# Product brief: graphite boat inspection station

**Who and why**
- Solar cell makers carry wafers into PECVD furnaces in graphite boats: racks of upright plates that stand along the travel, with wafers against their faces.
- A lifted, missing, doubled or broken wafer spoils a run. We need a camera station over the loader's boat conveyor that finds it before the furnace.

**What it must do**
- Picture a whole row of pockets, up to 210 mm long, while the boat moves at up to 0.2 m/s.
- Show a wafer that stands 1 mm off its plate.
- Pass boats 600 mm wide, with tops 370 to 450 mm above the deck.
- Let the view be raised or lowered by at least 150 mm in all.
- Be set at commissioning, then hold.

**Limits**
- 1,150 mm wide, 900 mm along the travel, 1,600 mm above the deck.
- 50 kg.
- Fitters lean on it: 250 N down on a light, 120 N on anything else.
- Clean-room air, 15 to 40 °C, conductive graphite dust. Electrics beside the boat to IP50. Nothing may rub above the wafers in operation.

**What the loader offers**
- Two slot 10 rails along the travel, slots 670 mm apart.
- 24 V DC, 3 A at most, with signals on one 12-pin M12 plug. Up to six data leads with M12 plugs. The loader's computer judges the pictures.
- A pulley shaft end 354 mm left of centre, 225 mm upstream and 11 mm above the deck, with a 6 H7 recess and M5 thread. Two M5 holes, 30 mm apart, lie 33 mm below it.
- Beside it, brackets for an 80 x 40 slot 10 profile, underside 100 mm below the deck.

**Business**
- 150 a year, at a build cost under 8,000 euro.
- We are a machine builder with metalworking, electronics and assembly shops. Outside suppliers cover casting, forging, moulding, extrusion, printing, sheet work, coating and circuit boards.

The designer's answer:

**What the boat and the fitters ask**

A 210 mm pocket passes in about a second at 0.2 m/s, so each row needs one short exposure. The plates stand along the travel, so a camera straight above one sees only its edge. For strength I raise the brief's loads to 300 N on a light and 150 N on the frame's top and the camera bar.

**Decisions**

1. **A fixed gantry with four area cameras.** One camera traversing the boat would need a driven slide above the wafers, which the brief rules out. Two plumb cameras would each see about 350 mm across, enough for the width, but would see the plates below them edge on. Four cameras at x ±48 and ±178 lean 20° in two crossing pairs, so they look down the plates' faces.

2. **12 mm lenses, on cameras 1,051 mm above the deck.** On a 7.4 x 4.9 mm sensor, about 570 mm above the tallest boat, the view along the travel is 4.9 / 12 x 570 = 233 mm. It narrows to about 220 at the edge of a leaning view. A 25 mm lens would need 210 x 25 / 4.9 = 1,071 mm for a bare 210 mm, which puts the cameras about 1,520 mm above the deck and leaves under 80 mm of the height limit for raising them. Six megapixels give about 0.12 mm a pixel, so a 1 mm gap spans some eight pixels.

3. **Two bar lights, low and on either side of the row.** Their axes lie 562 mm high and 275 mm up- and downstream. Aimed 35° below level they meet a 370 mm boat, at 22° a 450 mm one; the tilt runs from 15° to 75°. A Ø10 acrylic rod over the LEDs narrows the beam to about 20°. At 35° its edges fall at 25° and 45°. From the rod, 259 mm off the row's middle and 181 mm above a 370 mm boat, they land 388 and 181 mm away, about 130 mm beyond the row's middle and 80 mm short of it, so the two lights together cover a 210 mm row.

4. **Flashes from a reservoir.** In 0.5 ms the boat moves 0.1 mm, less than a pixel. Each light flashes at 12 A, so the two would ask 24 A of a 3 A supply. At a duty of 0.5% the mean is only 0.06 A. Each driver board therefore charges capacitors slowly, at 0.95 A at most.

5. **A frame of 40 x 40 aluminium profile.** It holds some 10.6 m of upright, beam, tie and arm. In 40 x 40 x 3 steel tube that is 37 kg; with about 19 kg of cameras, lights and carriers it passes 50 kg. The slots also guide the height and the lights' slide, which plain tube of any wall would not. The lights stand on 240 mm arms. Uprights outside the lights would stretch the 250 mm ties and carriers to some 770 mm.

6. **Feet in the loader's rails.** Four 60 mm gussets alone hold the gantry, 670 x 290 mm apart. A 150 N push at the top pulls each foot on one side with 150 x 1,380 / 290 / 2 = 357 N.

7. **Settings clamped by hand.** Height, pitch, and slide and tilt for four cameras and two lights make 14 settings. At even 200 euro a motor, driving them would take 2,800 of the 8,000 euro, for moves made at commissioning. Slot nuts, arc slots and split blocks hold them by friction.

8. **One pivot for cradle and lights.** Six split blocks, 25 mm wide, clamp Ø25 stubs with two M6 screws each. At 4 kN a screw and a friction of 0.1, one block holds 2 x 0.1 x 8,000 x 0.0125 = 20 N m. A 300 N lean on a light's corner, 46 mm off its axis, makes 14 N m, and two blocks share it. A pin in a pocket at the right end stops each tilt at ±30°. The rear light's pin lies 5 mm further in, so neither light seats in the other's place.

9. **A camera bar on edge.** The 60 x 12 mm bar spans 560 mm between two 10 mm cheeks. Under 150 N at its middle it sags about 0.04 mm. Each head slides in its slot and swings ±35° on a dowel.

10. **Sealed lights.** An extruded 65 mm housing holds the LED chamber, the driver chamber and the window grooves. Foam gaskets close its ends; bosses on the covers hold the joint 2.1 mm open. The gaskets also take the window's growth, 0.35 mm at each end at 40 °C.

11. **Finding the boat.** A light beam 342 mm high, 28 mm below the lowest boat's top, sees the nose arrive. An encoder on the conveyor's pulley shaft counts travel. A wheel on the boat would run in graphite dust and could slip. A beam coupling takes up the shafts' misalignment.

12. **One box for all signals.** It stands between the right uprights, outside the passage, and shares the loader's 12-pin plug among nine outlets. Its plate is bare stainless steel, so it can carry the earth screw.

**Making 150 a year**

- Profiles: sawn to length; ties, arms and carriers are drilled for their connectors.
- Gussets: 28 a station, 4,200 a year, sliced from one extrusion and drilled.
- Light housings: 300 a year, from their own extrusion. Milling the long hollow section from solid would waste most of the bar.
- Blocks, cheeks, covers, guards, the cradle's and carriers' plates and the trigger box: milled from 6061. At these numbers a casting tool has little to repay it.
- Stubs: turned; the cradle's in 304, the lights' in 6061.
- Sensor, box and encoder plates, pointers, cable arms, port bracket and encoder foot: laser-cut, and bent where needed. Gaskets and windows are laser-cut too.
- Lens holders: printed in PA12, which saves a mould for 900 small pieces a year.
- Bought: cameras, lenses, sensors, encoder, coupling, sockets, connectors, slot nuts, O-rings, pins and screws.

**Order of assembly**

1. Slide the slot nuts into their profiles and start the connectors.
2. Build both side frames with their carriers; join them with the four cross beams.
3. Fit feet, arms, carrier plates and height stops.
4. Cap the right cradle stub in its block. Build the rest of the cradle with its heads on the bench, lay its left stub in, screw it to the right stub and cap it.
5. Fit the trigger box. Its sockets are tightened and its board screwed down before the pins are soldered, so fitting loads no joint.
6. Build each light from pad and LED board outward, close its ends, lay it in and cap it.
7. Fit sensors, end caps and leads; build the encoder stand on the bench.
8. Bolt the gantry to the loader. Screw the pick-off shaft into the pulley's shaft, slide the encoder stand's coupling over it and fix the stand. Aim, focus and lock.

**Check against the brief**

- Boats 600 x 450 mm: met. The narrowest place is 640 mm, between the foot gussets; the lights leave 516 mm of height.
- Row of 210 mm: met by calculation, but on the tallest boat surely only with the cameras raised. At 1,051 mm up they leave about 5 mm to spare at each end, which the lens's real focal length and viewpoint can use up; 120 mm higher they see 220 x 690 / 570 = 266 mm. The trigger must be set with care.
- 1 mm gap at 0.2 m/s: not met on plates more than about 130 mm from the middle, which are seen on one face only: at the boat's edge, 252 mm further out than the camera at x 48, the plate hides a gap on its far face from 570 / 252 = 2.3 mm below its top. Before release, a longer bar must carry cameras above the boat's edges that look down the far faces too; the model still has the 560 mm bar and only the four cameras. All other faces are to be tested on a boat. Two things have still to be worked out for the longer bar. The first is its way in: a head reaches 41 mm to each side, so with a camera at x 300 the 10 mm cheek ends at 351, and from there to the left stub's end at 413.5 the cradle is 765 mm long, while the uprights stand 760 mm apart. The second is the added cameras' leads, as the box's nine outlets and the four data couplers are all taken.
- View height: met, 200 mm of travel for the 150 asked. On 450 mm boats only about the upper 150 mm of it still shows a whole row; how much exactly is to be measured with the chosen lens.
- Settings that hold, and work at 15 to 40 °C: to be tested.
- Size: met. 965 x 810 mm and 1,402 mm above the deck; about 1,010 mm wide with the hanging leads. The limits are 1,150 x 900 and 1,600 mm.
- Mass: 42 kg, an estimate to be weighed.
- Supply: met, 60 W or 2.5 A of the 3 A.
- Fitters' loads: to be tested. I estimate 120 MPa in the foot gussets under 150 N, against a yield of 170.
- IP50 for lights, box, sensors and encoder: to be tested.
- Nothing rubbing above wafers: met. Only the encoder's shaft, its coupling and the pick-off turn, beside the conveyor.
- Build cost: not costed. Hand settings, stock profile and the common pivot serve it, but parts and shop hours must be summed against the 8,000 euro before release.

Trade-offs I accept, save for the dust and heat, which stay open:

- On the lowest boats the last 25 mm at each end of a 210 mm row are lit from one side only.
- Changing the camera height takes two fitters.
- The cameras are only IP30, half a metre above the dust. Graphite in their ports could short them, so what settles there must be measured on a loader, and the ports covered if need be.
- The driver's charging resistors run hot during steady aiming, at an estimated 100 °C on the board in a 40 °C room. That has to be checked against the ratings of the board and its capacitors.

design.py (build123d, millimetres) builds the pieces and their assembly, and ends with product, the parts list, where each made piece names the folder of its shop programs. Its other words: bodies: what moves as one, the first standing still; joins: how the copies of a body hold; joints: a tree, each at 0 in the pose drawn; stops: copies that meet at the end of a range; order: each copy with the way it comes from, and how far; show: about six seconds of the product at work; stands: false if it is held, hung or bolted down; mounted: what a wall, door or bench holds; part_of: the larger machine; yearly: how many are made in a year; spec: the ratings, loads, sizes and flows of such a product; tools: tool points with their payload; harnesses: wires and cables with their ends, holds and runs, cut to length. Part 1 of 3:

FILE: design.py
"""Graphite boat inspection station: a camera gantry over the boat conveyor of a PECVD wafer loader. The boat passes along y."""
from collections import defaultdict
from math import copysign, cos, radians, sin

from build123d import *


# ---------------------------------------------------------------- sizes
# Slot 10 profile
PROFILE, PROFILE_R, PROFILE_BORE = 40, 2, 10
PROFILE_WALL, PROFILE_CELL, CELL_R = 2, 6, 1
SLOT_MOUTH, SLOT_LIP, SLOT_CAVITY, SLOT_SHOULDER, SLOT_FLOOR, SLOT_DEPTH = 10.2, 6, 20, 8.5, 12, 12.5
SLOT_STEP_W, SLOT_STEP_H = 13, 1.2
HALF = PROFILE / 2
NUT_L, NUT_PLAY = 20, 0.4
END_CAP_T, END_CAP_PEG, END_CAP_PRESS, END_CAP_CHAMFER = 2, 8, 0.1, 0.8

# Quick connectors: a barrel across the profile, and an anchor in its core that a pointed screw draws in
CONNECTOR_D, CONNECTOR_AT = 11, 25
BARREL_L, BARREL_TOP, CONNECTOR_PLAY = 27, HALF, 0.2
BARREL_COLLAR = SLOT_STEP_W - CONNECTOR_PLAY  # it seats on the step in the slot's mouth
ANCHOR_D, ANCHOR_TAIL, ANCHOR_NOTCH, ANCHOR_DRAW = 7, 7, 3, 0.5
POINTED_L, POINTED_TIP, POINTED_TOP = 16, 2, 18  # ISO 4027 M8

# Frame
DECK = 100  # the host's rails, over the underside of the encoder beam
WIDTH, DEPTH, HEIGHT = 840, 330, 1400
POST_X, POST_Y = WIDTH / 2 - HALF, DEPTH / 2 - HALF
BEAM_L, TIE_L, ARM_L = WIDTH - 2 * PROFILE, DEPTH - 2 * PROFILE, 240
LOW_Z, ARM_Z, MID_Z, TOP_Z = DECK + HALF, DECK + 506, DECK + 828, DECK + HEIGHT - HALF
GUSSET_LEG, GUSSET_W, GUSSET_T, GUSSET_HOLE = 60, 32, 8, 45
GUSSET_WEB, GUSSET_WALL, GUSSET_VOID, GUSSET_TIP, GUSSET_TAPER, GUSSET_HEEL = 35, 5, 31, 4, 6, 1

# Side carriers
CARRIER_Z, CARRIER_SLOTS = DECK + 970, 45
HEIGHT_RANGE = (-80, 120)  # at its lowest the fully pitched cradle clears the middle beams and their leads
JOINING_PLATE, JOINING_T, JOINING_R = 76, 8, 3
BRACKET_LEG, BRACKET_W, BRACKET_T, BRACKET_HOLE, BRACKET_RIB = 40, 36, 4, 25, 3

# Split pivot blocks, alike for the cradle and the lights
PIVOT_D, PIVOT_PLAY, PIVOT_H, SPLIT_GAP = 25, 0.04, 36, 1
BLOCK_L, BLOCK_T, BLOCK_FOOT, BLOCK_TOWER, BLOCK_HOLES = 100, 25, 12, 64, 80
CAP_H, CAP_HOLES, CAP_THREAD = 19.5, 44, 16
STUB_END = POST_X + BLOCK_T / 2 + 1
PIN_D, PIN_PROUD, CRADLE_PIN_L, LIGHT_PIN_L, PIN_ROOM = 8, 6, 20, 12, 0.5
SWING, POCKET_L, POCKET_W, POCKET_DEPTH = 30, 18.5, 9.5, 19.5  # at +-SWING the pin's whole side meets the pocket's slanted end
REAR_KEY = 5  # the rear light's pin and pocket lie so much further in, so that neither light seats in the other's place
SCALE_R, SCALE_STEP, TICK_L, TICK_W, TICK_DEPTH = 32, 5, 6, 1, 0.3
POINTER_L, POINTER_D, POINTER_T, POINTER_HOLES, POINTER_TIP_R = 32, 24, 2, 12, 0.5

# Cradle
PITCH_Z = CARRIER_Z + CARRIER_SLOTS + PIVOT_H
BAR_L, BAR_H, BAR_T, BAR_FRONT, BAR_RISE, BAR_HOLES = 560, 60, 12, 36.5, 2, 44
CHEEK_L, CHEEK_H, CHEEK_T, CHEEK_TOP, CHEEK_SIDE = 324, 106, 10, 218, 58
FLANGE_D, FLANGE_T, FLANGE_PCD, FLANGE_R, STUB_CHAMFER = 60, 9, 44, 2, 0.5
SPIGOT_D, SPIGOT_L, BAR_THREAD, POINTER_THREAD = 16, 3, 16, 6
CABLE_HOLE_D, CABLE_HOLE_Y, CABLE_HOLE_Z, CABLE_HOLE_CHAMFER = 32, 96, 12, 1.5
CABLE_ARM_BESIDE, CABLE_ARM_W, CABLE_ARM_T, CABLE_ARM_H, CABLE_ARM_L, CABLE_ARM_BEND = 72, 30, 3, 26, 62, 6
CABLE_ARM_Z, CABLE_ARM_HOLES, CABLE_ARM_HOLE_Z, CABLE_ARM_THREAD = 2, 16, 18, 7
CABLE_ARM_R, TIE_SLOT, TIE_SLOTS, TIE_AT = 4, (8, 3), 14, BAR_FRONT + BAR_T - CABLE_HOLE_Y

# Camera heads
HEAD_DROP, HEAD_INNER, HEAD_OUTER, HEAD_RUN_OUT = 7, 48, 178, 15
LEAN, LEAN_MOST = 20, 35
HEADS = [(-HEAD_OUTER, -LEAN), (-HEAD_INNER, LEAN), (HEAD_INNER, -LEAN), (HEAD_OUTER, LEAN)]
CABLE_ARMS = [x + CABLE_ARM_BESIDE for x, _ in HEADS]
HEAD_L, HEAD_H, HEAD_R = 74, 44, 3
SLIDER_T, SLIDER_HOLES, SWIVEL_T, ARC_R = 12, 30, 8, 27
DOWEL_D, DOWEL_L, DOWEL_PROUD, DOWEL_PLAY = 6, 16, 6, 0.1
CAMERA_PLATE_W, CAMERA_PLATE_T, CAMERA_PLATE_HOLES = 32, 8, 20
CAMERA_W, CAMERA_L, CAMERA_R, CAMERA_RISE, CAMERA_NOSE_D, CAMERA_NOSE_L = 29, 42, 2, 7, 28, 14
CAMERA_HOLES, CAMERA_THREAD = (20, 24), 4.5  # four M3 of the 29 mm camera class
DATA_PORT_X, TRIGGER_PORT_X, TRIGGER_PORT_H = -6.5, 8, 3
C_MOUNT_D, C_MOUNT_PITCH, C_MOUNT_L = 25.4, 0.794, 4  # C-mount, 1 inch x 32; the image lies 17.526 behind the shoulder
FOCAL_LENGTH = 12  # a 7.4 x 4.9 sensor then sees 220 or more along a boat 100 under the lights, one whole pocket, at about 0.12 a pixel
C_MOUNT_THREAD, C_MOUNT_ROOM = 6, 10  # in the camera, down to its infrared-cut window
LENS_D, LENS_L, LENS_NECK_D, RING_FROM, RING_L, FOCUS_TURN = 29, 40, 25, 18, 14, 60
LENS_SEAMS, SEAM_DEPTH, IRIS_AT = [(5, 6), (14, RING_FROM)], 0.5, 10  # from the lens's shoulder
HOOD_BORE, HOOD_DEPTH, GLASS_D, GLASS_R = 27, 4, 20, 26
FLUTES, FLUTE_R, FLUTE_DEPTH, RING_PLAY = 18, 0.7, 0.4, 0.06
THUMB_D, THUMB_L, THUMB_SHANK, THUMB_SEAT, THUMB_GROOVE = 4, 7, 2, 1.5, 2.4
CAMERA_MOUNT = -CAMERA_L / 2 - CAMERA_NOSE_L

# Bar lights; across the section, w counts from the axis toward the window
LIGHT_Y, LIGHT_Z, LIGHT_TRAVEL = 275, ARM_Z + HALF + PIVOT_H, 60
AIM, AIM_MIDDLE = 35, 45  # below level
LIGHT_L, LIGHT_W, LIGHT_WALL, LIGHT_R = 750, 65, 3, 1.5
GROOVE_W, GROOVE_DEPTH, BACK_GROOVES, SIDE_GROOVES = 1.6, 0.8, (7.5, 22.5), (-12, 21)
RAIL_MOUTH, RAIL_LIP, RAIL_CAVITY, RAIL_DEPTH = 6.4, 2, 10.4, 6.4
STRIP_L, STRIP_PITCH, STRIP_HOLES = 32, 220, 16
GASKET_T, GASKET_SET = 3, 2.1  # foam, free and squeezed; at each end of a window it also takes the 0.35 by which that outgrows its housing at 40 C
COVER_BOSS, GASKET_HOLE, GASKET_OPENING = 7, 7.2, 40  # a boss round each screw passes the gasket and bears on the housing
HOUSING_L = LIGHT_L - 2 * GASKET_SET
WINDOW_W, WINDOW_T, WINDOW_AT, WINDOW_OPENING, SLIDE_PLAY = 54, 3, 26, 46, 0.4
SEAL_D, SEAL_SET, SEAL_AT = 2.5, 1.7, 25.3  # foam cord between window and lip, free and squeezed
BEAD_W, BEAD_H = 0.8, 0.4  # on the lip's edge; it keeps the cord in
LEDGE_T, LEDGE_W = 2, 3  # the ribs that carry window and driver
SHELF_AT, SHELF_T, SHELF_HOLE_D, SHELF_HOLE_SINK, SHELF_HOLE_X, LAMP_LEAD_Y = 10, 5, 20, 22, 359, 6
PORTS, PORT_CORE, PORT_BOSS, PORT_DEPTH = [(26, 13), (26, -26)], 3.3, 9, 12
PORT_SPOTS = [(s * u, w) for u, w in PORTS for s in (-1, 1)]
COVER_T, COVER_RECESS = 10, 3.5
CORD, CORD_GROOVE_W, CORD_GROOVE_DEPTH = 1, 1.4, 0.75  # O-rings
STUB_RING, STUB_RING_AT, INLET_RING = 23.5, 2, 10
RELIEF, RELIEF_DEPTH = 19, 7  # the cover's corners pass the arm
LIGHT_STUB_L = STUB_END - (LIGHT_L / 2 + COVER_T - COVER_RECESS)
LIGHT_STUB_PCD, LIGHT_STUB_THREAD, FEED_BORE, WIRE_BORE, FEED_THREAD = 17, 8, 8, 5, 7
LIGHT_STUB_STAGGER = 45  # from the stop pin to a stub's nearest screws, whose holes so pass its seat on either side
BUSH_D, BUSH_L, BUSH_FLANGE, BUSH_FLANGE_T, BUSH_R, BUSH_SINK, BUSH_SINK_DEPTH = 7.8, 6, 10, 1.5, 1, 10.5, 1.7
BOARD_T, BOARD_HOLE, PAD_T = 1.6, 3.2, 0.5
LED_L, LED_W, LED_PITCH, LED_STRINGS, LEDS_IN_SERIES = 686, 36, 13.5, 8, 6
LED_FACE = SHELF_AT + PAD_T + BOARD_T
# A flash of 26,000 lm a light lays about 120 klx on a row of pockets 190 under the lights, or 100 under them once they are aimed 22 below level.
FLASH_AMPS, FLASH_DUTY = 12, 0.005  # for 0.05 to 0.8 ms, as long as the loader's strobe pulse
LED_VOLTS, LED_AMPS, LIGHT_AMPS = 15.9, 0.3, 0.95  # steady, for aiming; and what a light draws while its reservoir is empty
LED_SCREW_PITCH, LED_SCREW_Y = 8 * LED_PITCH, 12
HOLDER_PITCH, HOLDER_T, HOLDER_W, HOLDER_FOOT, HOLDER_TOWER, HOLDER_H, HOLDER_WEB = 3 * LED_SCREW_PITCH, 8, 32, 4, 16, 11, 1.5
HOLDERS = [HOLDER_PITCH * k for k in (-1, 0, 1)]
LED_SCREWS = [(s * LED_SCREW_PITCH * k, s * LED_SCREW_Y * (-1) ** k) for s in (-1, 1) for k in (1, 2)]
LED_HOLES = [*LED_SCREWS, *[(x, s * LED_SCREW_Y) for x in HOLDERS for s in (-1, 1)]]
LINE_LENS_D, LINE_LENS_LIFT, LINE_LENS_PLAY, LINE_LENS_FLOAT = 10, 7.7, 0.3, 1
LINE_LENS_L = HOLDER_PITCH - HOLDER_WEB - LINE_LENS_FLOAT
DRIVER_L, DRIVER_W, DRIVER_AT, DRIVER_GAP, DRIVER_HOLES = 140, 58, -20, 2, 28
DRIVER_TAIL = 50  # the board runs on so far past the circuit, to spread the heat of its charging resistors
DRIVER_BLOCK, DRIVER_BLOCK_HOLES, DRIVER_THREAD = (14, 36, 8), 14, 7
DRIVER_INLET, DRIVER_OUTLET = (48, -10), (38, LAMP_LEAD_Y)  # the two headers
LAMP_PINS = [*["LED-"] * 3, "NTC", "GND", *["LED+"] * 3]

# Through-beam sensors
SENSOR_Y, SENSOR_Z = -185, DECK + 342
GUARD_W, GUARD_H, GUARD_L, GUARD_HOLES, GUARD_EYE = 32, 40, 29, (22, 25), 8
RECEIVER_GUARD_H, GUARD_BEVEL, RECEIVER_WINDOW = 44, 8, 22
GUARD_POCKET_H, GUARD_POCKET_DEPTH, GUARD_POCKET_R, GUARD_THREAD = 36, 22, 3.3, 9
SENSOR_T, SENSOR_H, SENSOR_L, SENSOR_R = 10.8, 31, 20, 1
SENSOR_LENS_D, SENSOR_LENS_H, SENSOR_BUSH_D, SENSOR_BUSH_L = 7, 0.5, 6, 3
SENSOR_HOLES, SENSOR_HOLE_BACK, SENSOR_THREAD = 25.4, 3, 6.5  # two M3 at the small sensors' 25.4 pitch
PLATE_T, PLATE_R, SENSOR_PLATE_L, SENSOR_PLATE_HOLES = 3, 2, 70, 26

# Trigger box
BOX_Y, BOX_Z, EARTH_Y, EARTH_NUT_H = -18, DECK + 555, -114, 4.7
BOX_PLATE_L, BOX_PLATE_H, BOX_PLATE_T, BOX_PLATE_HOLES, BOX_PLATE_FOLD, BOX_PLATE_BEND = 320, 76, 1.5, 36, 12, 2
PORT_Y, PORT_DROP = 96, 4  # the data ports' bracket, on the plate's outer side
PORT_BRACKET_L, PORT_BRACKET_W, PORT_BRACKET_H, PORT_BRACKET_BEND, PORT_BRACKET_HOLES, PORT_BRACKET_HOLE_Z = 62, 52, 28, 4, 36, 16
COUPLERS = [(-x, s * 12.5) for x in (49, 24) for s in (-1, 1)]  # on the bracket
HOST_TIES = (DECK + 380, DECK + 150)
TIE_BLOCK, TIE_BLOCK_H, TIE_TUNNEL = 18, 6, (6, 2.4)
TIE_LEG_W, TIE_LEG_T, TIE_LEG_TIP, TIE_LEG_LEAD, BARB = 8, 1.2, 0.8, 2, 0.5
BOX_L, BOX_H, BOX_T, BOX_WALL, BOX_HOLES = 170, 63, 26, 3, (162, 54)
BOX_POCKET, BOX_LAND, BOX_GASKET_PLAY = (150, 54), 3, 0.2  # the gasket lies on a land round the pocket, inside the rim
BOX_R, BOX_POCKET_R, BOX_THREAD, BOX_LEDGE_THREAD = 4, 4.5, 9, 6
TRIGGER_BOARD, TRIGGER_HOLES, TRIGGER_SPAN = (146, 50), (136, 38), 128
SOCKET_H, SOCKET_FLANGE, SOCKET_FLANGE_T, SOCKET_BARREL, SOCKET_PITCH, SOCKET_ROW, SOCKET_PLAY = 8, 2.5, 3, 7, 20, 12, 0.3
PANEL_THREAD, PANEL_NUT_FLATS = {8: 12, 12: 16}, {8: 14, 12: 19}  # of the M8 and M12 sockets
SOCKET_RING = {size: d + CORD for size, d in PANEL_THREAD.items()}
SOCKETS = {name: (SOCKET_PITCH * (k - 2.5), SOCKET_ROW) for k, name in enumerate(["emitter", "encoder", "camera 1", "camera 2", "camera 3", "camera 4"])}
SOCKETS |= {name: (SOCKET_PITCH * k, -SOCKET_ROW) for name, k in [("front light", -2.5), ("receiver", -1), ("rear light", 2.5)]}
HOST_SOCKET = (15, -SOCKET_ROW)
BOX_SOCKETS = [*[(8, spot) for spot in SOCKETS.values()], (12, HOST_SOCKET)]
SOCKET_FLAT, D_HOLE_PLAY, D_HOLE_R = 1, 0.1, 1.1  # a flat on each barrel takes its nut's torque in a D-hole
SOCKET_GAP, SOCKET_PIN_L = 1, 4  # the bodies stand clear of the board, and their pins slide in its holes until they are soldered
SOCKET_PIN_D, SOCKET_PIN_PLAY = {8: 0.8, 12: 0.6}, 0.4  # a socket's shift and turn in its D-hole move a pin by 0.13 at most
SOCKET_PINS = {8: [Vector(-1.7, 0.5), Vector(-1.075, -1.45), Vector(1.7, 0.5), Vector(1.075, -1.45)],  # from pin 1 on; female, IEC 61076-2-104
               12: [Vector(r, 0).rotate(Axis.Z, first + 360 * k / count) for r, first, count in ((3, 180, 9), (1.1, 160, 3)) for k in range(count)]}  # male, IEC 61076-2-101

# Encoder stand
ENCODER_X, ENCODER_Y, ENCODER_Z = -408, -225, DECK + 11  # the middle of its mounting face
STAND_X, STAND_L = -413, 220
ENCODER_D, ENCODER_L, ENCODER_PILOT_D, ENCODER_PILOT_L, ENCODER_PCD = 44, 43, 20, 5, 30
SHAFT_D, ENCODER_SHAFT_L, ENCODER_R = 6, 22, 1.5
ENCODER_THREAD, ENCODER_BORE_L, ENCODER_PLAY = 7, 20, 0.06
LEAD_BUSH_D, LEAD_BUSH_L, LEAD_BUSH_AT = 8, 5, 34
FOOT_L, FOOT_W, FOOT_H, FOOT_T, FOOT_BEND, FOOT_HOLE, STEM_HOLE_Z = 28, 70, 38, 4, 5, 19, 26
STEM_W, STEM_L, STEM_HOLES, STEM_SLOT, PILOT_PLAY = 34, 62, 14, 8, 0.3
COUPLING_AT, COUPLING_D, COUPLING_L, COUPLING_GRIP = 14, 19, 25, 8
BEAM_CUTS, BEAM_CUT_W, BEAM_CUT_PITCH, BEAM_CUT_WEB = 5, 0.6, 1.6, 4
HUB_SLIT, HUB_SCREW_AT, HUB_SCREW_D, HUB_SCREW_L, HUB_HEAD_D, HUB_SINK = 0.8, (6, 3), 2.5, 8, 4.5, 5
BEARING_AT, BEARING_EYE = 45, 14  # the eye clears the pick-off's collar by 1.5 all round
BEARING_PLATE_L, BEARING_PLATE_H, BEARING_PLATE_T, BEARING_PLATE_TOP = 80, 58, 6, 18
RIB_H, RIB_T, RIB_HOLES = 14, 3, 30
COLLAR_D, COLLAR_FLATS, FLATS_L, SHOULDER_AT = 11, 9, 5, BEARING_PLATE_T + RIB_T  # the pulley shaft's end is flush with the conveyor's side
PILOT_D, PILOT_L = SHAFT_D - 0.01, 4  # g6, in a 6 H7 recess of the pulley shaft
TAIL_D, TAIL_L, TAIL_RELIEF_D, TAIL_RELIEF_L = 5, 9, 3.8, 2
TAIL_AT = SHOULDER_AT + PILOT_L

# RJ45 and IEC 61076-2 round sockets: their mouths, without contacts
RJ45_MOUTH, SOCKET_WALL, SOCKET_DEPTH, PANEL_NUT_H = (12, 9, 1.5), 1.2, 8, 2.5
INSERT_D = {8: 5.3, 12: 8.2}  # of a female socket, inside its coupling thread
MALE_NECK, MALE_BORE, MALE_DEPTH = 11, 8.4, 9  # M12, clear above its panel thread
INLET_L, INLET_THREAD, INLET_FLATS = 11, 6, 14

# Loads while it is set up, N and N m: a fitter leans on a light or the camera bar, pushes the frame, or turns a clamped pivot
LIGHT_LOAD, BAR_LOAD, FRAME_LOAD, PITCH_TORQUE, TILT_TORQUE = 300, 150, 150, 15, 10

# Metric screws, by diameter
PITCH = {3: 0.5, 4: 0.7, 5: 0.8, 6: 1, 8: 1.25, 10: 1, 12: 1, 16: 1.5}  # from M10 on, the connectors' fine threads
CLEAR = {3: 3.4, 4: 4.5, 5: 5.5, 6: 6.6, 8: 9}
SINK = {3: 6.5, 4: 8, 5: 10, 6: 11}
SINK_DEPTH = {3: 3.5, 4: 4.5, 5: 5, 6: 4.5}
CAP_HEAD = {3: (5.5, 2.5), 4: (7, 3), 5: (8.5, 4), 6: (10, 5), 8: (13, 6)}  # ISO 4762: head, key
WASHER = {4: (4.3, 9, 0.8), 5: (5.3, 10, 1), 6: (6.4, 12, 1.6), 8: (8.4, 16, 1.6)}  # ISO 7089

PRESS = 0.02  # interference of pins in their reamed seats
DRILL_POINT = 0.3  # its height, in diameters
BREAK = 0.4  # edges of bought units

SIDES = (-1, 1)
ON_FLOOR = (Align.CENTER, Align.CENTER, Align.MIN)
HANGING = (Align.CENTER, Align.CENTER, Align.MAX)


# ---------------------------------------------------------------- features
def tapped(d, depth):
    """Blind tapped holes at the current locations, drilled three pitches deeper."""
    Hole(d / 2, depth)
    Hole((d - PITCH[d]) / 2, depth + 3 * PITCH[d])


def drilled(d, depth):
    """Blind holes at the current locations, with the drill's point."""
    Hole(d / 2, depth)
    with Locations(underside(-depth)):
        Cone(d / 2, 0, DRILL_POINT * d, align=ON_FLOOR, mode=Mode.SUBTRACT)


def counterbored(d):
    """Clearance holes at the current locations, sunk for a cap screw's head."""
    CounterBoreHole(CLEAR[d] / 2, SINK[d] / 2, SINK_DEPTH[d])


def pair(apart, x=0, y=0, z=0):
    return Locations((x - apart / 2, y, z), (x + apart / 2, y, z))


def underside(z=0):
    return Plane((0, 0, z), x_dir=(1, 0, 0), z_dir=(0, 0, -1))


def both_sides(half):
    """An outline from its right half, which is listed upward."""
    return [*half, *[(-x, y) for x, y in reversed(half)]]


def profile_section(cells=1, pitch=PROFILE):
    """Slot 10 profile, 40 thick, of one or two cells along x."""
    slot = both_sides([(SLOT_FLOOR / 2, -SLOT_DEPTH), (SLOT_CAVITY / 2, -SLOT_SHOULDER), (SLOT_CAVITY / 2, -SLOT_LIP), (SLOT_MOUTH / 2, -SLOT_LIP),
                       (SLOT_MOUTH / 2, -SLOT_STEP_H), (SLOT_STEP_W / 2, -SLOT_STEP_H), (SLOT_STEP_W / 2, 0)])
    middles = [pitch * (k - (cells - 1) / 2) for k in range(cells)]
    corner = PROFILE_CELL + (pitch - PROFILE) / 2
    with BuildSketch() as section:
        RectangleRounded(pitch * cells, PROFILE, PROFILE_R)
        with Locations(*[Location((x, s * HALF), 90 - 90 * s) for x in middles for s in SIDES], *[Location((s * pitch * cells / 2, 0), -90 * s) for s in SIDES]):
            Polygon(*slot, align=None, mode=Mode.SUBTRACT)
        with GridLocations(pitch, 0, cells, 1):
            Circle(PROFILE_BORE / 2, mode=Mode.SUBTRACT)
        with GridLocations(pitch * cells - 2 * PROFILE_WALL - corner, PROFILE - 2 * PROFILE_WALL - PROFILE_CELL, 2, 2):
            RectangleRounded(corner, PROFILE_CELL, CELL_R, mode=Mode.SUBTRACT)
        if cells == 2:
            neck, belly = (pitch - SLOT_CAVITY) / 2 - PROFILE_WALL, (pitch - PROFILE) / 2 + SLOT_DEPTH
            waist, top = SLOT_FLOOR / 2, HALF - PROFILE_WALL
            knee = waist + belly - neck
            Polygon(*both_sides([(neck, -top), (neck, -knee), (belly, -waist), (belly, waist), (neck, knee), (neck, top)]), align=None, mode=Mode.SUBTRACT)
    return section.sketch


def barrel_holes(length, ends=SIDES, cores=(0,)):
    """Where the connectors' holes enter a profile's +y face."""
    return [(x, HALF, s * (length / 2 - CONNECTOR_AT)) for s in ends for x in cores]


def profile(length, cells=1, pitch=PROFILE, holes=()):
    with BuildPart() as part:
        extrude(profile_section(cells, pitch), length / 2, both=True)
        for spot in holes:
            with Locations(Plane(spot, z_dir=(0, 1, 0))):
                Hole(CONNECTOR_D / 2)
    return part.part


# ---------------------------------------------------------------- frame
TIE_HOLES, ARM_HOLES = barrel_holes(TIE_L), barrel_holes(ARM_L, ends=[-1])
CARRIER_HOLES = barrel_holes(TIE_L, cores=[s * CARRIER_SLOTS / 2 for s in SIDES])


def make_upright():
    return profile(HEIGHT)


def make_cross_beam():
    return profile(BEAM_L)


def make_side_tie():
    return profile(TIE_L, holes=TIE_HOLES)


def make_light_arm():
    return profile(ARM_L, holes=ARM_HOLES)


def make_side_carrier():
    return profile(TIE_L, 2, CARRIER_SLOTS, CARRIER_HOLES)


def make_encoder_beam():
    return profile(STAND_L, 2)


def gusset_section():
    leg = [(GUSSET_LEG, 0), (GUSSET_LEG, GUSSET_TIP), (GUSSET_LEG - GUSSET_TAPER, GUSSET_T), (GUSSET_WEB, GUSSET_T)]
    with BuildSketch() as void:
        Polygon((GUSSET_WALL, GUSSET_WALL), (GUSSET_VOID, GUSSET_WALL), (GUSSET_WALL, GUSSET_VOID), align=None)
        fillet(void.vertices(), CELL_R)
    with BuildSketch() as section:
        Polygon((0, GUSSET_HEEL), (GUSSET_HEEL, 0), *leg, *[(y, x) for x, y in reversed(leg)], align=None)
        add(void.sketch, mode=Mode.SUBTRACT)
    return section.sketch


def make_gusset():
    with BuildPart() as part:
        extrude(gusset_section(), GUSSET_W / 2, both=True)
        with Locations(Plane((GUSSET_HOLE, 0, 0), z_dir=(0, 1, 0)), Plane((0, GUSSET_HOLE, 0), z_dir=(1, 0, 0))):
            Hole(CLEAR[8] / 2)
    return part.part


def make_joining_plate():
    with BuildPart() as part:
        with BuildSketch():
            RectangleRounded(JOINING_PLATE, JOINING_PLATE, JOINING_R)
        extrude(amount=JOINING_T)
        with GridLocations(PROFILE, CARRIER_SLOTS, 2, 2):
            Hole(CLEAR[8] / 2)
    return part.part


# ---------------------------------------------------------------- pivots
BLOCK_H = PIVOT_H - SPLIT_GAP / 2


def plain_block():
    with BuildPart() as part:
        with BuildSketch(Plane.XZ):
            Polygon(*both_sides([(BLOCK_L / 2, 0), (BLOCK_L / 2, BLOCK_FOOT), (BLOCK_TOWER / 2, BLOCK_FOOT), (BLOCK_TOWER / 2, BLOCK_H)]), align=None)
            with Locations((0, PIVOT_H)):
                Circle(PIVOT_D / 2, mode=Mode.SUBTRACT)
        extrude(amount=BLOCK_T / 2, both=True)
        with pair(BLOCK_HOLES):
            Hole(CLEAR[6] / 2)
        with pair(CAP_HOLES, z=BLOCK_H):
            tapped(6, CAP_THREAD)
    return part.part


def pocket_ends(key):
    return [Plane(Pos(0, key, PIVOT_H) * Rot(0, 180 + s * SWING, 0) * Pos(-s * (POCKET_W - PIN_D) / 2, 0)) for s in SIDES]


def stop_block(key):
    with BuildPart() as part:
        add(plain_block())
        with BuildSketch(Plane.XY.offset(BLOCK_H)):
            with Locations((0, key)):
                SlotOverall(POCKET_L, POCKET_W)
        extrude(amount=-POCKET_DEPTH, mode=Mode.SUBTRACT)
        with Locations(*pocket_ends(key)), Locations(underside()):
            drilled(POCKET_W, POCKET_DEPTH)
    return part.part


def make_pivot_block():
    return stop_block(0)


def make_rear_light_block():
    return stop_block(REAR_KEY)


def make_scale_block():
    with BuildPart() as part:
        add(plain_block())
        with BuildSketch(Plane((0, BLOCK_T / 2, PIVOT_H), x_dir=(0, 0, -1), z_dir=(0, 1, 0))):
            with PolarLocations(SCALE_R, 2 * SWING // SCALE_STEP + 1, -SWING, 2 * SWING, endpoint=True):
                SlotOverall(TICK_L, TICK_W)
        extrude(amount=-TICK_DEPTH, mode=Mode.SUBTRACT)
    return part.part


def make_pivot_cap():
    with BuildPart() as part:
        with BuildSketch(Plane.XZ):
            Rectangle(BLOCK_TOWER, CAP_H, align=(Align.CENTER, Align.MIN))
            with Locations((0, -SPLIT_GAP / 2)):
                Circle(PIVOT_D / 2, mode=Mode.SUBTRACT)
        extrude(amount=BLOCK_T / 2, both=True)
        with pair(CAP_HOLES, z=CAP_H):
            counterbored(6)
    return part.part


def pin_seat(stub_length, pin_length):
    """The reamed hole for a stub's stop pin, which points along +x."""
    with Locations(Plane((PIVOT_D / 2, 0, stub_length - (STUB_END - POST_X)), z_dir=(1, 0, 0))):
        drilled(PIN_D - PRESS, pin_length - PIN_PROUD + PIN_ROOM)


# ---------------------------------------------------------------- cradle
CRADLE_STUB_L = STUB_END - BAR_L / 2 - CHEEK_T


def flanged_stub():
    with BuildPart() as part:
        Cylinder(FLANGE_D / 2, FLANGE_T, align=ON_FLOOR)
        Cylinder((PIVOT_D - PIVOT_PLAY) / 2, CRADLE_STUB_L, align=ON_FLOOR)
        Cylinder((SPIGOT_D - PIVOT_PLAY) / 2, SPIGOT_L, align=HANGING)
        levels = part.edges().filter_by(GeomType.CIRCLE).group_by(Axis.Z)
        chamfer([levels[0][0], levels[2].sort_by(SortBy.RADIUS)[-1], levels[3][0]], STUB_CHAMFER)
        fillet(part.edges().filter_by(GeomType.CIRCLE).filter_by_position(Axis.Z, FLANGE_T, FLANGE_T + 1).sort_by(SortBy.RADIUS)[0], FLANGE_R)
        with PolarLocations(FLANGE_PCD / 2, 4, 45):
            Hole(CLEAR[6] / 2)
    return part.part


def make_cradle_stub():
    with BuildPart() as part:
        add(flanged_stub())
        pin_seat(CRADLE_STUB_L, CRADLE_PIN_L)
    return part.part


def make_pointer_stub():
    with BuildPart() as part:
        add(flanged_stub())
        with pair(POINTER_HOLES, z=CRADLE_STUB_L):
            tapped(3, POINTER_THREAD)
    return part.part


def make_pointer():
    with BuildPart() as part:
        with BuildSketch() as outline:
            r = POINTER_D / 2
            touch = (r * r / POINTER_L, r * (1 - (r / POINTER_L) ** 2) ** 0.5)
            with BuildLine():
                Polyline((touch[0], -touch[1]), (POINTER_L, 0), touch)
                ThreePointArc(touch, (-r, 0), (touch[0], -touch[1]))
            make_face()
            fillet(outline.vertices().sort_by(Axis.X)[-1], POINTER_TIP_R)
        extrude(amount=POINTER_T)
        with pair(POINTER_HOLES):
            Hole(CLEAR[3] / 2)
    return part.part


def cheek(side):
    """Inner face on z = 0, the pitch axis through the origin; side * x points to the rear."""
    with BuildPart() as part:
        with BuildSketch():
            Polygon(*both_sides([(CHEEK_L / 2, -CHEEK_H / 2), (CHEEK_L / 2, CHEEK_SIDE - CHEEK_H / 2), (CHEEK_TOP / 2, CHEEK_H / 2)]), align=None)
        extrude(amount=CHEEK_T)
        with PolarLocations(FLANGE_PCD / 2, 4, 45):
            Hole(6 / 2)
        with Locations((side * (BAR_FRONT + BAR_T / 2), BAR_RISE)), GridLocations(0, BAR_HOLES, 1, 2):
            Hole(CLEAR[6] / 2)
        with Locations((0, 0, CHEEK_T)):
            Hole(SPIGOT_D / 2, SPIGOT_L + 0.5)
    return part.part


def make_left_cheek():
    return cheek(-1)


def make_right_cheek():
    with BuildPart() as part:
        add(cheek(1))
        with Locations((CABLE_HOLE_Y, CABLE_HOLE_Z)):
            Hole(CABLE_HOLE_D / 2)
        chamfer(part.edges(Select.LAST).filter_by(GeomType.CIRCLE), CABLE_HOLE_CHAMFER)
    return part.part


def make_camera_bar():
    with BuildPart() as part:
        with BuildSketch():
            Rectangle(BAR_L, BAR_H)
            with Locations((0, -BAR_RISE - HEAD_DROP)):
                SlotOverall(2 * (HEAD_OUTER + HEAD_RUN_OUT) + SLIDER_HOLES + 6, CLEAR[6], mode=Mode.SUBTRACT)
        extrude(amount=BAR_T)
        with Locations(*[Plane((s * BAR_L / 2, 0, BAR_T / 2), x_dir=(0, 1, 0), z_dir=(s, 0, 0)) for s in SIDES]), pair(BAR_HOLES):
            tapped(6, BAR_THREAD)
        with Locations(*[(x, CABLE_ARM_Z + CABLE_ARM_HOLE_Z - BAR_RISE) for x in CABLE_ARMS]), pair(CABLE_ARM_HOLES):
            tapped(3, CABLE_ARM_THREAD)
    return part.part


def angle_section(length, height, thickness, radius):
    """Sheet bent to an L: the upright leg's outer face is x = 0, the flat leg points to -x."""
    with BuildSketch() as section:
        Polygon((0, 0), (0, height), (-thickness, height), (-thickness, thickness), (-length, thickness), (-length, 0), align=None)
        fillet(section.vertices().sort_by_distance((-thickness, thickness, 0))[0], radius)
        fillet(section.vertices().sort_by_distance((0, 0, 0))[0], radius + thickness)
    return Plane.XZ * section.sketch


def make_cable_arm():
    with BuildPart() as part:
        extrude(angle_section(CABLE_ARM_L, CABLE_ARM_H, CABLE_ARM_T, CABLE_ARM_BEND), CABLE_ARM_W / 2, both=True)
        fillet(part.edges().filter_by(Axis.Z).group_by(Axis.X)[0], CABLE_ARM_R)
        with Locations(Plane.YZ), pair(CABLE_ARM_HOLES, y=CABLE_ARM_HOLE_Z):
            Hole(CLEAR[3] / 2)
        with BuildSketch():
            with pair(TIE_SLOTS, x=TIE_AT):
                SlotOverall(*TIE_SLOT, rotation=90)
        extrude(amount=CABLE_ARM_T, mode=Mode.SUBTRACT)
    return part.part


# ---------------------------------------------------------------- camera heads
def make_slider():
    with BuildPart() as part:
        with BuildSketch():
            RectangleRounded(HEAD_L, HEAD_H, HEAD_R)
        extrude(amount=SLIDER_T)
        Hole((DOWEL_D - PRESS) / 2)
        with pair(SLIDER_HOLES):
            Hole(6 / 2)
        with pair(2 * ARC_R):
            Hole(4 / 2)
    return part.part


def make_swivel_plate():
    span = LEAN_MOST - 0.5  # the screws' play in the slots gives the rest
    with BuildPart() as part:
        with BuildSketch():
            RectangleRounded(HEAD_L, HEAD_H, HEAD_R)
            with BuildLine(mode=Mode.PRIVATE):
                arc = CenterArc((0, 0), ARC_R, -span, 2 * span)
            with PolarLocations(0, 2):
                SlotArc(arc, CLEAR[4], mode=Mode.SUBTRACT)
        extrude(amount=SWIVEL_T)
        Hole((DOWEL_D + DOWEL_PLAY) / 2)
        with Locations(underside()), pair(CAMERA_PLATE_HOLES, y=-CAMERA_RISE):
            counterbored(4)
    return part.part


def make_camera_plate():
    with BuildPart() as part:
        with BuildSketch():
            RectangleRounded(CAMERA_PLATE_W, CAMERA_L, CAMERA_R)
        extrude(amount=CAMERA_PLATE_T)
        with pair(CAMERA_PLATE_HOLES):
            Hole(4 / 2)
        with Locations(underside()), GridLocations(*CAMERA_HOLES, 2, 2):
            counterbored(3)
    return part.part


def make_camera():
    """Looks along -z; its base faces +y."""
    with BuildPart() as part:
        with BuildSketch():
            RectangleRounded(CAMERA_W, CAMERA_W, CAMERA_R)
        extrude(amount=CAMERA_L / 2, both=True)
        chamfer(part.edges().group_by(Axis.Z)[0] + part.edges().group_by(Axis.Z)[-1], BREAK)
        Cylinder(CAMERA_NOSE_D / 2, -CAMERA_MOUNT, align=HANGING)
        with Locations((0, 0, CAMERA_MOUNT)):
            Hole(C_MOUNT_D / 2, C_MOUNT_ROOM)
        with Locations((DATA_PORT_X, 0, CAMERA_L / 2)):
            Box(*RJ45_MOUTH, align=HANGING, mode=Mode.SUBTRACT)
        with Locations((TRIGGER_PORT_X, 0, CAMERA_L / 2 + TRIGGER_PORT_H)):  # six-pin M8 socket
            Cylinder(8 / 2, TRIGGER_PORT_H, align=HANGING)
            Hole(8 / 2 - SOCKET_WALL, SOCKET_DEPTH)
        with Locations(Plane.XZ.offset(-CAMERA_W / 2)), GridLocations(*CAMERA_HOLES, 2, 2):
            Hole(3 / 2, CAMERA_THREAD)
    return part.part


THUMB_TIP = LENS_NECK_D / 2 - THUMB_SEAT


def make_lens_barrel():
    """Shoulder on z = 0, front toward -z; the iris ring and its thumbscrew are set and locked."""
    with BuildPart() as part:
        Cylinder(C_MOUNT_D / 2, C_MOUNT_L, align=ON_FLOOR)
        Cylinder(LENS_D / 2, LENS_L, align=HANGING)
        with BuildSketch(Plane.XZ):
            for start, stop in LENS_SEAMS:
                with Locations((LENS_D / 2, -(start + stop) / 2)):
                    Rectangle(2 * SEAM_DEPTH, stop - start)
            with Locations((LENS_D / 2, -RING_FROM - RING_L / 2)):
                Rectangle(LENS_D - LENS_NECK_D, RING_L)
        revolve(axis=Axis.Z, mode=Mode.SUBTRACT)
        with Locations(underside(-LENS_L)):
            Hole(HOOD_BORE / 2, HOOD_DEPTH)
        with BuildSketch(Plane.XZ):  # the front glass
            floor, bulge = HOOD_DEPTH - LENS_L, GLASS_R - (GLASS_R ** 2 - GLASS_D ** 2 / 4) ** 0.5
            with BuildLine():
                Polyline((0, floor - bulge), (0, floor), (GLASS_D / 2, floor))
                RadiusArc((GLASS_D / 2, floor), (0, floor - bulge), GLASS_R)
            make_face()
        revolve(axis=Axis.Z)
        with Locations(Plane((0, LENS_D / 2 - THUMB_SEAT, -IRIS_AT), z_dir=(0, 1, 0))):
            Cylinder(THUMB_D / 2, THUMB_L, align=ON_FLOOR)
        with BuildSketch(Plane.XY.offset(-RING_FROM - RING_L / 2)):  # the focus thumbscrew runs in this groove
            reach = Vector(0, LENS_D).rotate(Axis.Z, -FOCUS_TURN)
            drop = THUMB_SHANK / 2 / sin(radians(FOCUS_TURN))
            Polygon((0, -drop), (reach.X, reach.Y - drop), (0, LENS_D), (-reach.X, reach.Y - drop), align=None)
            Circle(THUMB_TIP, mode=Mode.SUBTRACT)
        extrude(amount=THUMB_GROOVE / 2, both=True, mode=Mode.SUBTRACT)
    return part.part


def make_focus_ring():
    with BuildPart() as part:
        with BuildSketch():
            Circle(LENS_D / 2)
            Circle((LENS_NECK_D + RING_PLAY) / 2, mode=Mode.SUBTRACT)
            with PolarLocations(LENS_D / 2 + FLUTE_R - FLUTE_DEPTH, FLUTES):
                Circle(FLUTE_R, mode=Mode.SUBTRACT)
        extrude(amount=RING_L / 2 - RING_PLAY, both=True)
        with Locations(Plane((0, THUMB_TIP, 0), z_dir=(0, 1, 0))):
            Cylinder(THUMB_SHANK / 2, THUMB_L, align=ON_FLOOR)
        with Locations(Plane((0, LENS_D / 2 - THUMB_SEAT, 0), z_dir=(0, 1, 0))):
            Cylinder(THUMB_D / 2, THUMB_L, align=ON_FLOOR)
    return part.part


# ---------------------------------------------------------------- bar lights
def light_section():
    """x across, y toward the window: LED chamber in front of the shelf, driver chamber behind it, a nut rail in each side."""
    out, inner = LIGHT_W / 2, LIGHT_W / 2 - LIGHT_WALL
    boss, rail, rail_w = PORTS[0][0] - PORT_BOSS / 2, WINDOW_OPENING / 2, RAIL_CAVITY / 2 + LIGHT_WALL
    card_low, card_high, card_lip = DRIVER_AT - SLIDE_PLAY / 2, DRIVER_AT + BOARD_T + SLIDE_PLAY / 2, inner - LEDGE_W
    glass, glass_low, glass_high = WINDOW_W / 2 + SLIDE_PLAY, WINDOW_AT, WINDOW_AT + WINDOW_T + SEAL_SET
    boss_top = PORTS[0][1] + PORT_BOSS / 2
    with BuildSketch() as section:
        RectangleRounded(LIGHT_W, LIGHT_W, LIGHT_R)
        Polygon(*both_sides([(boss, -inner), (boss, card_low), (inner, card_low), (inner, card_high), (card_lip, card_high), (card_lip, card_high + LEDGE_T),
                             (inner, card_high + LEDGE_T), (inner, -rail_w), (rail, -rail_w), (rail, SHELF_AT - SHELF_T)]), align=None, mode=Mode.SUBTRACT)
        Polygon(*both_sides([(boss, SHELF_AT), (boss, boss_top), (inner, boss_top), (inner, glass_low - LEDGE_T), (rail, glass_low - LEDGE_T), (rail, glass_low),
                             (glass, glass_low), (glass, glass_high), (rail + BEAD_W, glass_high), (rail + BEAD_W, glass_high - BEAD_H), (rail, glass_high - BEAD_H),
                             (rail, out)]), align=None, mode=Mode.SUBTRACT)
        with PolarLocations(out, 2):
            Rectangle(2 * RAIL_LIP, RAIL_MOUTH, mode=Mode.SUBTRACT)
            with Locations((-(RAIL_LIP + RAIL_DEPTH) / 2, 0)):
                Rectangle(RAIL_DEPTH - RAIL_LIP, RAIL_CAVITY, mode=Mode.SUBTRACT)
        with Locations(*PORT_SPOTS):
            Circle(PORT_CORE / 2, mode=Mode.SUBTRACT)
        with Locations(*[(s * u, -out) for u in BACK_GROOVES for s in SIDES]):
            Rectangle(GROOVE_W, 2 * GROOVE_DEPTH, mode=Mode.SUBTRACT)
        with Locations(*[(s * out, w) for w in SIDE_GROOVES for s in SIDES]):
            Rectangle(2 * GROOVE_DEPTH, GROOVE_W, mode=Mode.SUBTRACT)
    return section.sketch


def make_light_housing():
    with BuildPart() as part:
        extrude(Plane.YZ * light_section(), HOUSING_L / 2, both=True)
        with Locations(*[Plane.YZ.offset(s * HOUSING_L / 2) for s in SIDES]), Locations(*PORT_SPOTS):
            Hole(4 / 2, PORT_DEPTH)
        with Locations(*[(x, y, SHELF_AT) for x, y in LED_HOLES]):
            Hole(3 / 2, SHELF_T)
        with Locations((SHELF_HOLE_X, LAMP_LEAD_Y, SHELF_AT)):
            Hole(SHELF_HOLE_D / 2, SHELF_T)
        chamfer(part.edges(Select.LAST).filter_by(GeomType.CIRCLE).sort_by(Axis.Z)[-1], (SHELF_HOLE_SINK - SHELF_HOLE_D) / 2)
    return part.part


def make_light_cover():
    """Inner face on z = 0, +y toward the window."""
    with BuildPart() as part:
        with BuildSketch():
            RectangleRounded(LIGHT_W, LIGHT_W, LIGHT_R)
        extrude(amount=COVER_T)
        with Locations(*PORT_SPOTS):
            Cylinder(COVER_BOSS / 2, GASKET_SET, align=HANGING)
        with BuildSketch(Plane.XY.offset(COVER_T)):
            with pair(LIGHT_W, y=LIGHT_W / 2):
                RegularPolygon(RELIEF, 4)
        extrude(amount=-RELIEF_DEPTH, mode=Mode.SUBTRACT)
        with Locations((0, 0, COVER_T)):
            Hole(PIVOT_D / 2, COVER_RECESS)
        chamfer(part.edges(Select.LAST).filter_by(GeomType.CIRCLE).sort_by(Axis.Z)[-1], STUB_CHAMFER)
        with Locations((0, 0, COVER_T)), Locations(*PORT_SPOTS):
            counterbored(4)
        with Locations(underside()), PolarLocations(LIGHT_STUB_PCD / 2, 4, AIM_MIDDLE - LIGHT_STUB_STAGGER):
            counterbored(3)
    return part.part


def make_feed_cover():
    with BuildPart() as part:
        add(make_light_cover())
        with Locations((0, 0, COVER_T - COVER_RECESS)):
            CounterBoreHole(FEED_BORE / 2, BUSH_SINK / 2, BUSH_SINK_DEPTH)
        with pair(DRIVER_BLOCK_HOLES, y=DRIVER_AT - DRIVER_BLOCK[2] / 2):
            tapped(3, DRIVER_THREAD)
    return part.part


def plain_stub():
    with BuildPart() as part:
        Cylinder((PIVOT_D - PIVOT_PLAY) / 2, LIGHT_STUB_L, align=ON_FLOOR)
        chamfer(part.edges().filter_by(GeomType.CIRCLE), STUB_CHAMFER)
        with BuildSketch(Plane.XZ):
            with Locations((PIVOT_D / 2, STUB_RING_AT)):
                Rectangle(2 * CORD_GROOVE_DEPTH, CORD_GROOVE_W)
        revolve(axis=Axis.Z, mode=Mode.SUBTRACT)
        with PolarLocations(LIGHT_STUB_PCD / 2, 4, LIGHT_STUB_STAGGER):
            tapped(3, LIGHT_STUB_THREAD)
    return part.part


def make_light_stub():
    with BuildPart() as part:
        add(plain_stub())
        with pair(POINTER_HOLES, z=LIGHT_STUB_L):
            tapped(3, POINTER_THREAD)
    return part.part


def hollow_stub(key):
    with BuildPart() as part:
        add(plain_stub())
        pin_seat(LIGHT_STUB_L - key, LIGHT_PIN_L)
        Hole(WIRE_BORE / 2)
        with Locations((0, 0, LIGHT_STUB_L)):
            tapped(10, FEED_THREAD)  # for the connector
    return part.part


def make_feed_stub():
    return hollow_stub(0)


def make_rear_feed_stub():
    return hollow_stub(REAR_KEY)


def make_feed_bush():
    """Lines the wires' way through the cover; its flange lies on z = 0, trapped under the stub."""
    with BuildPart() as part:
        Cylinder(BUSH_FLANGE / 2, BUSH_FLANGE_T, align=ON_FLOOR)
        Cylinder(BUSH_D / 2, BUSH_L, align=HANGING)
        Hole(WIRE_BORE / 2)
        fillet(part.edges().group_by(Axis.Z)[0].sort_by(SortBy.RADIUS)[0], BUSH_R)
    return part.part


def make_cover_gasket():
    """Keeps the boats' conductive graphite dust from the boards; the ends of housing, window and both cords all press into it."""
    back, front = LIGHT_WALL - LIGHT_W / 2, PORTS[0][1] + PORT_BOSS / 2
    with BuildPart() as part:
        with BuildSketch():
            RectangleRounded(LIGHT_W, LIGHT_W, LIGHT_R)
            with Locations((0, (back + front) / 2)):
                RectangleRounded(GASKET_OPENING, front - back, LIGHT_R, mode=Mode.SUBTRACT)
            with Locations(*PORT_SPOTS):
                Circle(GASKET_HOLE / 2, mode=Mode.SUBTRACT)
        extrude(amount=GASKET_T)
    return part.part


def make_window_seal():
    """Rolled in dry under the lip from the front, once the window has slid loosely into place; it is pulled out first for service."""
    with BuildPart() as part:
        Cylinder(SEAL_D / 2, HOUSING_L)
    return part.part


def make_window():
    with BuildPart() as part:
        with BuildSketch():
            Rectangle(HOUSING_L, WINDOW_W)
        extrude(amount=WINDOW_T)
    return part.part


def make_line_lens():
    """Stock clear rod; it narrows the LEDs' 120 degrees to about 20, one row of pockets."""
    with BuildPart() as part:
        Cylinder(LINE_LENS_D / 2, LINE_LENS_L)
    return part.part

def make_lens_holder():
    """Stands on the LED board between two LEDs; a socket in each face takes a rod's end, with room to grow."""
    with BuildPart() as part:
        Box(HOLDER_T, HOLDER_W, HOLDER_FOOT, align=ON_FLOOR)
        fillet(part.edges().filter_by(Axis.Z), PLATE_R)
        Box(HOLDER_T, HOLDER_TOWER, HOLDER_H, align=ON_FLOOR)
        with Locations(*[Plane((s * HOLDER_WEB / 2, 0, LINE_LENS_LIFT), z_dir=(s, 0, 0)) for s in SIDES]):
            Cylinder((LINE_LENS_D + LINE_LENS_PLAY) / 2, HOLDER_T, align=ON_FLOOR, mode=Mode.SUBTRACT)
        with GridLocations(0, 2 * LED_SCREW_Y, 1, 2):
            Hole(CLEAR[3] / 2)
    return part.part


def led_strip(thickness):
    with BuildPart() as part:
        with BuildSketch():
            Rectangle(LED_L, LED_W)
            with Locations(*LED_HOLES):
                Circle(BOARD_HOLE / 2, mode=Mode.SUBTRACT)
        extrude(amount=thickness)
    return part.part


def make_led_board():
    return led_strip(BOARD_T)


def make_thermal_pad():
    return led_strip(PAD_T)


DRIVER_X, DRIVER_HOLE_X = (LIGHT_L - DRIVER_L) / 2 - DRIVER_GAP, DRIVER_L / 2 + DRIVER_GAP - DRIVER_BLOCK[0] / 2


def make_driver_board():
    with BuildPart() as part:
        with BuildSketch():
            with Locations((-DRIVER_TAIL / 2, 0)):
                Rectangle(DRIVER_L + DRIVER_TAIL, DRIVER_W)
            with Locations((DRIVER_HOLE_X, 0)), GridLocations(0, DRIVER_HOLES, 1, 2):
                Circle(BOARD_HOLE / 2, mode=Mode.SUBTRACT)
        extrude(amount=BOARD_T)
    return part.part


def make_driver_block():
    with BuildPart() as part:
        Box(*DRIVER_BLOCK)
        with GridLocations(0, DRIVER_HOLES, 1, 2):
            Hole(3 / 2)
        with Locations(Plane.YZ), pair(DRIVER_BLOCK_HOLES):
            Hole(CLEAR[3] / 2)
    return part.part


def make_nut_strip():
    """The housing's side is z = 0."""
    with BuildPart() as part:
        with BuildSketch(Plane.YZ):
            body, neck = (RAIL_CAVITY - NUT_PLAY) / 2, (RAIL_MOUTH - NUT_PLAY) / 2
            Polygon(*both_sides([(body, NUT_PLAY - RAIL_DEPTH), (body, -RAIL_LIP), (neck, -RAIL_LIP), (neck, 0)]), align=None)
        extrude(amount=STRIP_L / 2, both=True)
        with pair(STRIP_HOLES):
            Hole(4 / 2)
    return part.part


# ---------------------------------------------------------------- sensors
SENSOR_FACE = GUARD_POCKET_DEPTH - 2 * SENSOR_LENS_H
SENSOR_REACH = -SENSOR_Y - POST_Y


def make_sensor_plate():
    """The beam passes through the origin; +x points to the upright's slot."""
    with BuildPart() as part:
        with BuildSketch():
            with Locations(((SENSOR_PLATE_L - GUARD_W) / 2, 0)):
                RectangleRounded(SENSOR_PLATE_L, GUARD_H, PLATE_R)
        extrude(amount=PLATE_T)
        Hole(FEED_BORE / 2)  # for the lead
        with GridLocations(*GUARD_HOLES, 2, 2):
            Hole(CLEAR[4] / 2)
        with Locations((SENSOR_REACH, 0)), GridLocations(0, SENSOR_PLATE_HOLES, 1, 2):
            Hole(CLEAR[5] / 2)
    return part.part


def sensor_guard(height):
    """Open toward the plate on z = 0; the beam leaves along +z."""
    with BuildPart() as part:
        Box(GUARD_W, height, GUARD_L, align=ON_FLOOR)
        with BuildSketch():
            with Locations((SLIDE_PLAY / 2, 0)):
                RectangleRounded(SENSOR_T + SLIDE_PLAY, GUARD_POCKET_H, GUARD_POCKET_R)
        extrude(amount=GUARD_POCKET_DEPTH, mode=Mode.SUBTRACT)
        Hole(GUARD_EYE / 2)
        with GridLocations(*GUARD_HOLES, 2, 2):
            tapped(4, GUARD_THREAD)
        with Locations(Plane.YZ.offset(GUARD_W / 2)), pair(SENSOR_HOLES, y=SENSOR_FACE - SENSOR_HOLE_BACK):
            Hole(SINK[3] / 2, (GUARD_W + SENSOR_T) / 2)
        with Locations(Plane.YZ.offset(-SENSOR_T / 2)), pair(SENSOR_HOLES, y=SENSOR_FACE - SENSOR_HOLE_BACK):
            tapped(3, SENSOR_THREAD)
    return part.part


def make_emitter_guard():
    return sensor_guard(GUARD_H)


def make_receiver_guard():
    with BuildPart() as part:
        add(sensor_guard(RECEIVER_GUARD_H))
        chamfer(part.edges().group_by(Axis.Z)[-1].sort_by(Axis.Y)[-1], GUARD_BEVEL)
        with BuildSketch():
            SlotOverall(RECEIVER_WINDOW, GUARD_EYE, rotation=90)
        extrude(amount=GUARD_L, mode=Mode.SUBTRACT)
    return part.part


def make_sensor():
    """Lens face on z = 0, looking along +z; its lead leaves the back."""
    with BuildPart() as part:
        Box(SENSOR_T, SENSOR_H, SENSOR_L, align=HANGING)
        fillet(part.edges().filter_by(Axis.Z), SENSOR_R)
        Cylinder(SENSOR_LENS_D / 2, SENSOR_LENS_H, align=ON_FLOOR)
        Cylinder(SENSOR_BUSH_D / 2, SENSOR_L + SENSOR_BUSH_L, align=HANGING)
        with Locations(Plane.YZ), pair(SENSOR_HOLES, y=-SENSOR_HOLE_BACK):
            Hole(BOARD_HOLE / 2)
    return part.part


# ---------------------------------------------------------------- trigger box
def make_box_plate():
    """A shallow channel: the box's side is z = 0, and the folds point away from it."""
    with BuildPart() as part:
        with BuildSketch(Plane.YZ):
            with Locations((0, -BOX_PLATE_FOLD)):
                RectangleRounded(BOX_PLATE_H, 2 * BOX_PLATE_FOLD, BOX_PLATE_BEND + BOX_PLATE_T)
                RectangleRounded(BOX_PLATE_H - 2 * BOX_PLATE_T, 2 * (BOX_PLATE_FOLD - BOX_PLATE_T), BOX_PLATE_BEND, mode=Mode.SUBTRACT)
            Rectangle(BOX_PLATE_H, BOX_PLATE_FOLD, align=(Align.CENTER, Align.MAX), mode=Mode.INTERSECT)
        extrude(amount=BOX_PLATE_L / 2, both=True)
        fillet(part.edges().filter_by(Axis.Y).group_by(Axis.Z)[0], PLATE_R)
        with pair(PORT_BRACKET_HOLES, PORT_Y, PORT_BRACKET_HOLE_Z - PORT_DROP):
            Hole(CLEAR[4] / 2)
        with GridLocations(2 * POST_Y, BOX_PLATE_HOLES, 2, 2):
            Hole(CLEAR[5] / 2)
        with Locations((BOX_Y, 0)), GridLocations(*BOX_HOLES, 2, 2):
            Hole(CLEAR[4] / 2)
        with Locations((EARTH_Y, 0)):
            Hole(CLEAR[5] / 2)
    return part.part
